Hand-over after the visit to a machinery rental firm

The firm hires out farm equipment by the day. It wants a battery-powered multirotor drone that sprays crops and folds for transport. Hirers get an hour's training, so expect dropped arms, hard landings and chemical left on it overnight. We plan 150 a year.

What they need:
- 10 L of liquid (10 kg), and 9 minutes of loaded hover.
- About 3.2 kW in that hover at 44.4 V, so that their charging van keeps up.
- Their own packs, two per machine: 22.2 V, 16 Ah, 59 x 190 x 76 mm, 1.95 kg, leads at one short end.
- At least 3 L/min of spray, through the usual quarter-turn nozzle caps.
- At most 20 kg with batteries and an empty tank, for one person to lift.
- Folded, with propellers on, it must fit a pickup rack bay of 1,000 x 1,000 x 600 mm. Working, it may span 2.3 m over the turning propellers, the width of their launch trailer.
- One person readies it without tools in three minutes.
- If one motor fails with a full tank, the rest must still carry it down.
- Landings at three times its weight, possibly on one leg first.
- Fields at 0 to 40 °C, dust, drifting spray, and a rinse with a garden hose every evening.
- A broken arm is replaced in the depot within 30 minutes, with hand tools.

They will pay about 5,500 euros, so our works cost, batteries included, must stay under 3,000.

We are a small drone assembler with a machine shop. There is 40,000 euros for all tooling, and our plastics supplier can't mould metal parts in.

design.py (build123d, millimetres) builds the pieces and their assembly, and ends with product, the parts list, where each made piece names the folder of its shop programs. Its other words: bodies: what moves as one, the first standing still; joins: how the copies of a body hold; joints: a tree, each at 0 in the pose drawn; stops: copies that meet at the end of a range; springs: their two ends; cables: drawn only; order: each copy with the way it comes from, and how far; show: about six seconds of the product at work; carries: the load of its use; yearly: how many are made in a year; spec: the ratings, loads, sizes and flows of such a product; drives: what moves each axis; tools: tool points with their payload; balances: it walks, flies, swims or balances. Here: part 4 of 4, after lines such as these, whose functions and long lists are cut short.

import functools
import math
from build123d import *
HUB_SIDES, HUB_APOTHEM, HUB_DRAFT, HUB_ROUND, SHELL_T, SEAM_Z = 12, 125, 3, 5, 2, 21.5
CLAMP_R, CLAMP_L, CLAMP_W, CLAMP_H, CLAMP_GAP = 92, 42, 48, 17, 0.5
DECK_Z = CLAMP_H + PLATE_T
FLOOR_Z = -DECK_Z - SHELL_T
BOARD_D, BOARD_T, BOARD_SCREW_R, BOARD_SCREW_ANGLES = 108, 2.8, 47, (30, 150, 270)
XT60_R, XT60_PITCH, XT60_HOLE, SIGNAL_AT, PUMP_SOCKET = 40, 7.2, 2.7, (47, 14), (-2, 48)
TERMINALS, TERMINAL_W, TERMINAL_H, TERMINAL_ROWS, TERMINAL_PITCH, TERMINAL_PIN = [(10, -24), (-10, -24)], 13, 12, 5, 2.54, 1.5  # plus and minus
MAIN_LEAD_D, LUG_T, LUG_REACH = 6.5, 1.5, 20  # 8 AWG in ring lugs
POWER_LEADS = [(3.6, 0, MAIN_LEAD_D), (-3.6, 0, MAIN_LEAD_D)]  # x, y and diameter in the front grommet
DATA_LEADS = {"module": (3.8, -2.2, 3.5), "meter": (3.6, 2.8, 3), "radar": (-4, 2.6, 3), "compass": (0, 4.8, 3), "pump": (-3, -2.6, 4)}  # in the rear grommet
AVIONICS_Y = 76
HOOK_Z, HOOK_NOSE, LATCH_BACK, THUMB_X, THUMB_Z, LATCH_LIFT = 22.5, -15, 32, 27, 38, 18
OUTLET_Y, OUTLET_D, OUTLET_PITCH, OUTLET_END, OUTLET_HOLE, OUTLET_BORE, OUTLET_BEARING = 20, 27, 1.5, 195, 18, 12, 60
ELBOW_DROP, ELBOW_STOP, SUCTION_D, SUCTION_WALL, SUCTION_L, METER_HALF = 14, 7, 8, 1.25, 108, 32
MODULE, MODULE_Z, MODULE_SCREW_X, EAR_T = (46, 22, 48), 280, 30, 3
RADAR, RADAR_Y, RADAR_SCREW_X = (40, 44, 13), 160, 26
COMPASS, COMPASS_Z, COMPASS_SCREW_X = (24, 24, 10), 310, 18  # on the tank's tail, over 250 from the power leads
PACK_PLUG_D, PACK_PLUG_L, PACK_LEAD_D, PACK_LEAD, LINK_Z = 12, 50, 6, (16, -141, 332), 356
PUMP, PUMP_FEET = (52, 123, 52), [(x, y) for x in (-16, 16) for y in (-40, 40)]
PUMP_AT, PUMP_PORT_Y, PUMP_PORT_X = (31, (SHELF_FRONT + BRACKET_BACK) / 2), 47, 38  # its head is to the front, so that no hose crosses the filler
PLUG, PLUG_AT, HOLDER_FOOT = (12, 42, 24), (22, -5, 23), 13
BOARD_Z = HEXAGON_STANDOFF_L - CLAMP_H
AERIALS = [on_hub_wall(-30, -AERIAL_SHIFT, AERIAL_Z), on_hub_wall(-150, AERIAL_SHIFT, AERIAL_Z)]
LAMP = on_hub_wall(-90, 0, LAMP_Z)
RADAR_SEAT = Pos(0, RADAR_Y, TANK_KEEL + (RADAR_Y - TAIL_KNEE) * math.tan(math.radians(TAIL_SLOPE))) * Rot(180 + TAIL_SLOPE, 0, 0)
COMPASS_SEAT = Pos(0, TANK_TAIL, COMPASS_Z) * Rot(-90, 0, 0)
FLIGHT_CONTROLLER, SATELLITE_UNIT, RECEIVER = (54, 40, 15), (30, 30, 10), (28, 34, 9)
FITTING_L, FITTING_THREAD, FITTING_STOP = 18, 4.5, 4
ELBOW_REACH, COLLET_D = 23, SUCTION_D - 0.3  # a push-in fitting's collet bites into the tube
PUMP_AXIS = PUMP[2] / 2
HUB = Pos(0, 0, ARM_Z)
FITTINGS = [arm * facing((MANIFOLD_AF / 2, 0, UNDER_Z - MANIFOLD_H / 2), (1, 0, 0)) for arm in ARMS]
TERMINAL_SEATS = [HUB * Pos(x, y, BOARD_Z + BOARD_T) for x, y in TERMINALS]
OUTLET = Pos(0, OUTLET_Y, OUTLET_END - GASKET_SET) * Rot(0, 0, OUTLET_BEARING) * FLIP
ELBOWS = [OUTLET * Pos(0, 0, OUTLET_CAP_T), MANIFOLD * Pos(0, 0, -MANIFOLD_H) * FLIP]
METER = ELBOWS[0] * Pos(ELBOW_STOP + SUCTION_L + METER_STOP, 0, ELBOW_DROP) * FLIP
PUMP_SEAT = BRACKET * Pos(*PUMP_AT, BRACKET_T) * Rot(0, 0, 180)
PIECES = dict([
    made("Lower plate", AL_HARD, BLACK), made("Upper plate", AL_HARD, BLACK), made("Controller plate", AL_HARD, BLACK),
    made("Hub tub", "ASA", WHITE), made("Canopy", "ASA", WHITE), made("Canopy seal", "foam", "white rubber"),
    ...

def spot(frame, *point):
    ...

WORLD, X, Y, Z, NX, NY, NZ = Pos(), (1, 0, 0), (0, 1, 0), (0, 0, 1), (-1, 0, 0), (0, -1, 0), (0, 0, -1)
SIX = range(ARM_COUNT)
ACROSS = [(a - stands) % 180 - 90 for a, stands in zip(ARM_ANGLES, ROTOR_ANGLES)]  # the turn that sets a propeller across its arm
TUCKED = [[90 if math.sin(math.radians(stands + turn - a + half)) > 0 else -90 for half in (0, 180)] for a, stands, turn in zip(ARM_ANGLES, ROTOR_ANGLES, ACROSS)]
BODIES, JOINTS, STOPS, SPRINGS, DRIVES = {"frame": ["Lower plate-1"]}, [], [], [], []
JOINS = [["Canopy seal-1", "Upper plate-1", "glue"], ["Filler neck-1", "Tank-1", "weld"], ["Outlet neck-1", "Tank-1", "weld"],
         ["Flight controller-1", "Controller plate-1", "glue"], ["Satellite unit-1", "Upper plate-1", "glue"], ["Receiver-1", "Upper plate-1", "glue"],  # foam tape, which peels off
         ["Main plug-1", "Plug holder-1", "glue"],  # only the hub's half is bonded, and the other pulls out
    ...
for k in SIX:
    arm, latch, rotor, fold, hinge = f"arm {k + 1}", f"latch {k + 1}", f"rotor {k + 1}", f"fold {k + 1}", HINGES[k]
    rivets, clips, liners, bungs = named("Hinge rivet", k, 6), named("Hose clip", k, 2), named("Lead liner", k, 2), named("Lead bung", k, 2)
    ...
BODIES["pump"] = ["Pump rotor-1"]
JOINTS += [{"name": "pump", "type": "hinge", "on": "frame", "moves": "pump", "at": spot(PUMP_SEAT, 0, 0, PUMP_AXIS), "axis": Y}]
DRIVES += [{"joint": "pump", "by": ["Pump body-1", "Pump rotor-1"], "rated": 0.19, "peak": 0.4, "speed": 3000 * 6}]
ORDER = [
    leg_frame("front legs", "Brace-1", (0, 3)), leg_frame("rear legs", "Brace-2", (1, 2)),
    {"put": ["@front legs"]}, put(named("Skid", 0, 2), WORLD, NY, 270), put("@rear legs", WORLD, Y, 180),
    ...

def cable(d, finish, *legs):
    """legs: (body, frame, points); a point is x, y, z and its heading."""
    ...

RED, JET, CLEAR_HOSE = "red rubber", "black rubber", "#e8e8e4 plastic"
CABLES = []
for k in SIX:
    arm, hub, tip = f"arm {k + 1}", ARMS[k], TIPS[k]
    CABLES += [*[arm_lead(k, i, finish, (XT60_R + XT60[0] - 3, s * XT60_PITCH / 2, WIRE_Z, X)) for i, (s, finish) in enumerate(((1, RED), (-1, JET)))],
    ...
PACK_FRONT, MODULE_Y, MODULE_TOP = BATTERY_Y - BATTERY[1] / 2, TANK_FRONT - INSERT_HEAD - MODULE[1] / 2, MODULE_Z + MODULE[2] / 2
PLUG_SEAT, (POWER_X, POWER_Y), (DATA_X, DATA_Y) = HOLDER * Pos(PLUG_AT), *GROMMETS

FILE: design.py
for s, finish in ((1, RED), (-1, JET)):
    CABLES += [cable(PACK_LEAD_D, finish, ("frame", WORLD, [*[(s * PACK_LEAD[0], y, PACK_LEAD[2], NY) for y in (PACK_FRONT, PACK_LEAD[1] - PACK_PLUG_L / 2)], (s * 13, MODULE_Y, MODULE_TOP, NZ)])),
               cable(MAIN_LEAD_D, finish, ("frame", WORLD, [(MODULE[0] / 2, MODULE_Y, MODULE_Z + 15 + s * 3.5, X), (75, MODULE_Y - 3, 297 + s * 3.5, (1, 0, 0.15)), (143, -170, 338 + s * 4, (0.3, 0.7, 0.65))]),
                     ("frame", PLUG_SEAT, [(0, -PLUG[1] / 2, s * 5.5, Y)])),
               cable(MAIN_LEAD_D, finish, ("frame", PLUG_SEAT, [(0, PLUG[1] / 2, s * 5.5, Y)]),
                     ("frame", WORLD, [(105, 2 - s * 3, 420 + s * 4, NX), (48 + s * 3, -30 - s * 2, 420 + s * 2, (-0.7, -0.7, 0))]),
                     ("frame", HUB, [*[(POWER_X + POWER_LEADS[s < 0][0], POWER_Y, z, Z) for z in (FLOOR_Z - 12, 3 - CLAMP_H)]]),
                     ("frame", TERMINAL_SEATS[s < 0], [(0, -LUG_REACH, TERMINAL_H + MAIN_LEAD_D / 2 + 0.75, Y)]))]


def into_hub(lead, *onward):
    """Up through the lead's own hole in the rear grommet."""
    x, y, _ = DATA_LEADS[lead]
    return "frame", HUB, [(DATA_X + x, DATA_Y + y, FLOOR_Z - 6, Z), (DATA_X + x, DATA_Y + y, -CLAMP_H + 3, Z), *onward]


def to_controller(x):
    """From between the plates, through the hatch, into the flight controller's rear sockets."""
    return (x, 62, 2, NY), (x, 47, CLAMP_H, (0, -0.35, 1)), (x, 34, DECK_Z + 9, NY), (x, FLIGHT_CONTROLLER[1] / 2 - 2, DECK_Z + 9, NY)


CABLES += [
    cable(PACK_LEAD_D, JET, ("frame", WORLD, [(-50, PACK_FRONT, LINK_Z, NY), *[(s * PACK_PLUG_L / 2, PACK_LEAD[1], LINK_Z, X) for s in (-1, 1)], (50, PACK_FRONT, LINK_Z, Y)])),  # links the packs
    cable(3.5, JET, ("frame", WORLD, [(0, MODULE_Y, MODULE_Z - MODULE[2] / 2 - 10, NZ), (45, MODULE_Y, 218, X), (140, -150, 252, (0.3, 0.85, 0.42)), (150, -75, 320, (-0.1, 0.5, 0.85)),
                                      (112, -66, 385, (-0.7, 0.15, 0.7)), (60, -20, 400, (-0.4, 1, 0)), (15, 62, 415, (-0.4, 0.7, 0.6))]), into_hub("module", *to_controller(6))),  # power module
    cable(3, JET, ("frame", METER, [(0, 0, 21, Z)]), ("frame", WORLD, [(100, 138, 222, (0.85, 0, 0.5)), (146, 112, 290, (0.2, -0.3, 1)), (130, 96, 368, (-0.7, -0.1, 0.7)), (45, 92, 405, (-1, 0, 0.3))]),
          into_hub("meter", *to_controller(12))),  # flow meter
    cable(3, JET, ("frame", RADAR_SEAT, [(0, -RADAR[1] / 2, 7, NY)]), ("frame", WORLD, [(25, 243, 236, (0.4, 0.5, 0.8)), (52, 246, 335, (0.15, -0.1, 1)), (66, 205, 366, (0.1, -1, 0.1)),
                                                                                       (62, 125, 385, (-0.3, -1, 0.4)), (12, 98, 422, (-0.7, -0.2, 0.7))]), into_hub("radar", *to_controller(-6))),
    cable(3, JET, ("frame", COMPASS_SEAT, [(0, -COMPASS[1] / 2, 6, NY)]), ("frame", WORLD, [(42, 240, 358, (0.7, -0.5, 0.5)), (61, 203, 366, (0.1, -1, 0.1)),
                                                                                           (58, 128, 388, (-0.3, -1, 0.4)), (14, 102, 424, (-0.7, -0.2, 0.7))]), into_hub("compass", *to_controller(0))),
    cable(4, JET, ("frame", PUMP_SEAT, [(0, -PUMP[1] / 2, PUMP_AXIS - 12, NY)]), ("frame", WORLD, [(-98, 199, 426, Z), (-94, 180, 449, NY), (-62, 118, 446, (0.7, -0.7, -0.3)), (-22, 88, 436, (1, -0.3, 0))]),
          into_hub("pump", (-3.5, 64, 8, NY), (*PUMP_SOCKET, BOARD_Z + BOARD_T, NZ))),  # pump
    cable(4, JET, ("frame", HUB, [(0, -FLIGHT_CONTROLLER[1] / 2 + 2, DECK_Z + 9, NY), (0, -34, DECK_Z + 9, NY), (0, -48, CLAMP_H - 2, NZ), (0, -35, 2, Y), (0, -13, 7, Y), (0, 0, BOARD_Z + BOARD_T, NZ)])),  # throttles
    cable(2.5, JET, ("frame", HUB, [(-12, FLIGHT_CONTROLLER[1] / 2 - 2, DECK_Z + 9, Y), (-5, AVIONICS_Y - SATELLITE_UNIT[1] / 2, DECK_Z + 5, Y)])),
    cable(2.5, JET, ("frame", HUB, [(-12, -FLIGHT_CONTROLLER[1] / 2 + 2, DECK_Z + 9, NY), (-8, RECEIVER[1] / 2 - AVIONICS_Y, DECK_Z + 5, NY)])),
    cable(2, JET, ("frame", HUB, [(8, -FLIGHT_CONTROLLER[1] / 2 + 2, DECK_Z + 9, NY), (8, -35, DECK_Z + 9, NY), (6, -50, CLAMP_H + 2, (-0.1, -0.6, -0.8)), (2, -64, CLAMP_H - 3, NY), (0, -98, 6, (0, -0.7, -0.7))]), ("frame", HUB * LAMP, [(0, 0, -7, Z)])),
    *[cable(1.5, JET, ("frame", HUB, [(s * RECEIVER[0] / 2, -66, DECK_Z + 6, (s, 0, 0)), (s * 42, -52, DECK_Z + 6, (s, 0.6, 0)), (s * 66, -45, DECK_Z + 6, (s, 0, 0)), (s * 83, -50, CLAMP_H, (s * 0.1, -0.2, -1))]),
            ("frame", HUB * a, [(0, 0, -SHELL_T - 2, Z)])) for s, a in zip((1, -1), AERIALS)],
    cable(SUCTION_D, CLEAR_HOSE, ("frame", METER, [(METER_HALF, 0, 0, X)]), ("frame", WORLD, [(70, 235, 205, (-0.5, 0.7, 0.5)), (-20, 258, 255, (-0.9, 0, 0.4)), (-135, 200, 335, (-0.55, -0.65, 0.5))]),
          ("frame", PUMP_SEAT, [(PUMP_PORT_X + 32, PUMP_PORT_Y - 26, PUMP_AXIS - 14, (0, 0.85, 0.5)), (PUMP_PORT_X, PUMP_PORT_Y, PUMP_AXIS, NX)])),
    cable(SUCTION_D, CLEAR_HOSE, ("frame", PUMP_SEAT, [(-PUMP_PORT_X, PUMP_PORT_Y, PUMP_AXIS, NX)]), ("frame", WORLD, [(-6, 50, 431, (0.4, -0.9, 0.05))]), ("frame", ELBOWS[1], [(ELBOW_REACH, 0, ELBOW_DROP, NX)])),
]

SPUN = {f"rotor {k + 1}": (1440 if k % 2 else -1440) + ACROSS[k] for k in SIX}
STOWED = {f"blade {k + 1}{'ab'[i]}": TUCKED[k][i] for k in SIX for i in (0, 1)}

product = {
    "name": "Six-rotor folding crop sprayer, 10 L", "yearly": 150, "balances": True,
    "pieces": PIECES, "bodies": BODIES, "joins": JOINS, "joints": JOINTS, "stops": STOPS, "springs": SPRINGS, "drives": DRIVES, "cables": CABLES, "order": ORDER,
    "tools": [{"on": "Tank-1", "at": [0, OUTLET_Y, 275], "payload_kg": 10}],
    "carries": [{"on": ["Tank-1"], "newtons": 100}],
    "show": [{"move": {**SPUN, "pump": 1440}, "seconds": 3, "steady": True}, {"move": {**STOWED, **{f"latch {k + 1}": LATCH_LIFT for k in SIX}}, "seconds": 0.8},
             {"move": {f"fold {k + 1}": 88 for k in SIX}, "seconds": 1.3}, {"move": {f"fold {k + 1}": 0 for k in SIX}, "seconds": 1.3},
             {"move": {**dict.fromkeys(STOWED, 0), **{f"latch {k + 1}": 0 for k in SIX}}, "seconds": 0.8}],
    "spec": {"grams": 14500, "volts": 44.4, "watts": 3200, "run_hours": 0.15,
             "loads": [{"on": "Propeller hub-1", "newtons": 100, "way": Z}, {"in": "Tank-1", "bar": 0.05}, {"in": "Manifold-1", "bar": 3.5}],  # the tank lies on the pump's suction side
             "flows": [{"of": "water", "bar": 0.02, "in": spot(OUTLET, 0, 0, 1), "out": spot(METER, METER_HALF - 2, 0, 0), "bore": 4},
                       {"of": "water", "bar": 3.5, "in": spot(ELBOWS[1], ELBOW_REACH - 2, 0, ELBOW_DROP), "out": spot(FITTINGS[0], 0, 0, FITTING_L - 2), "bore": 2}]},
}
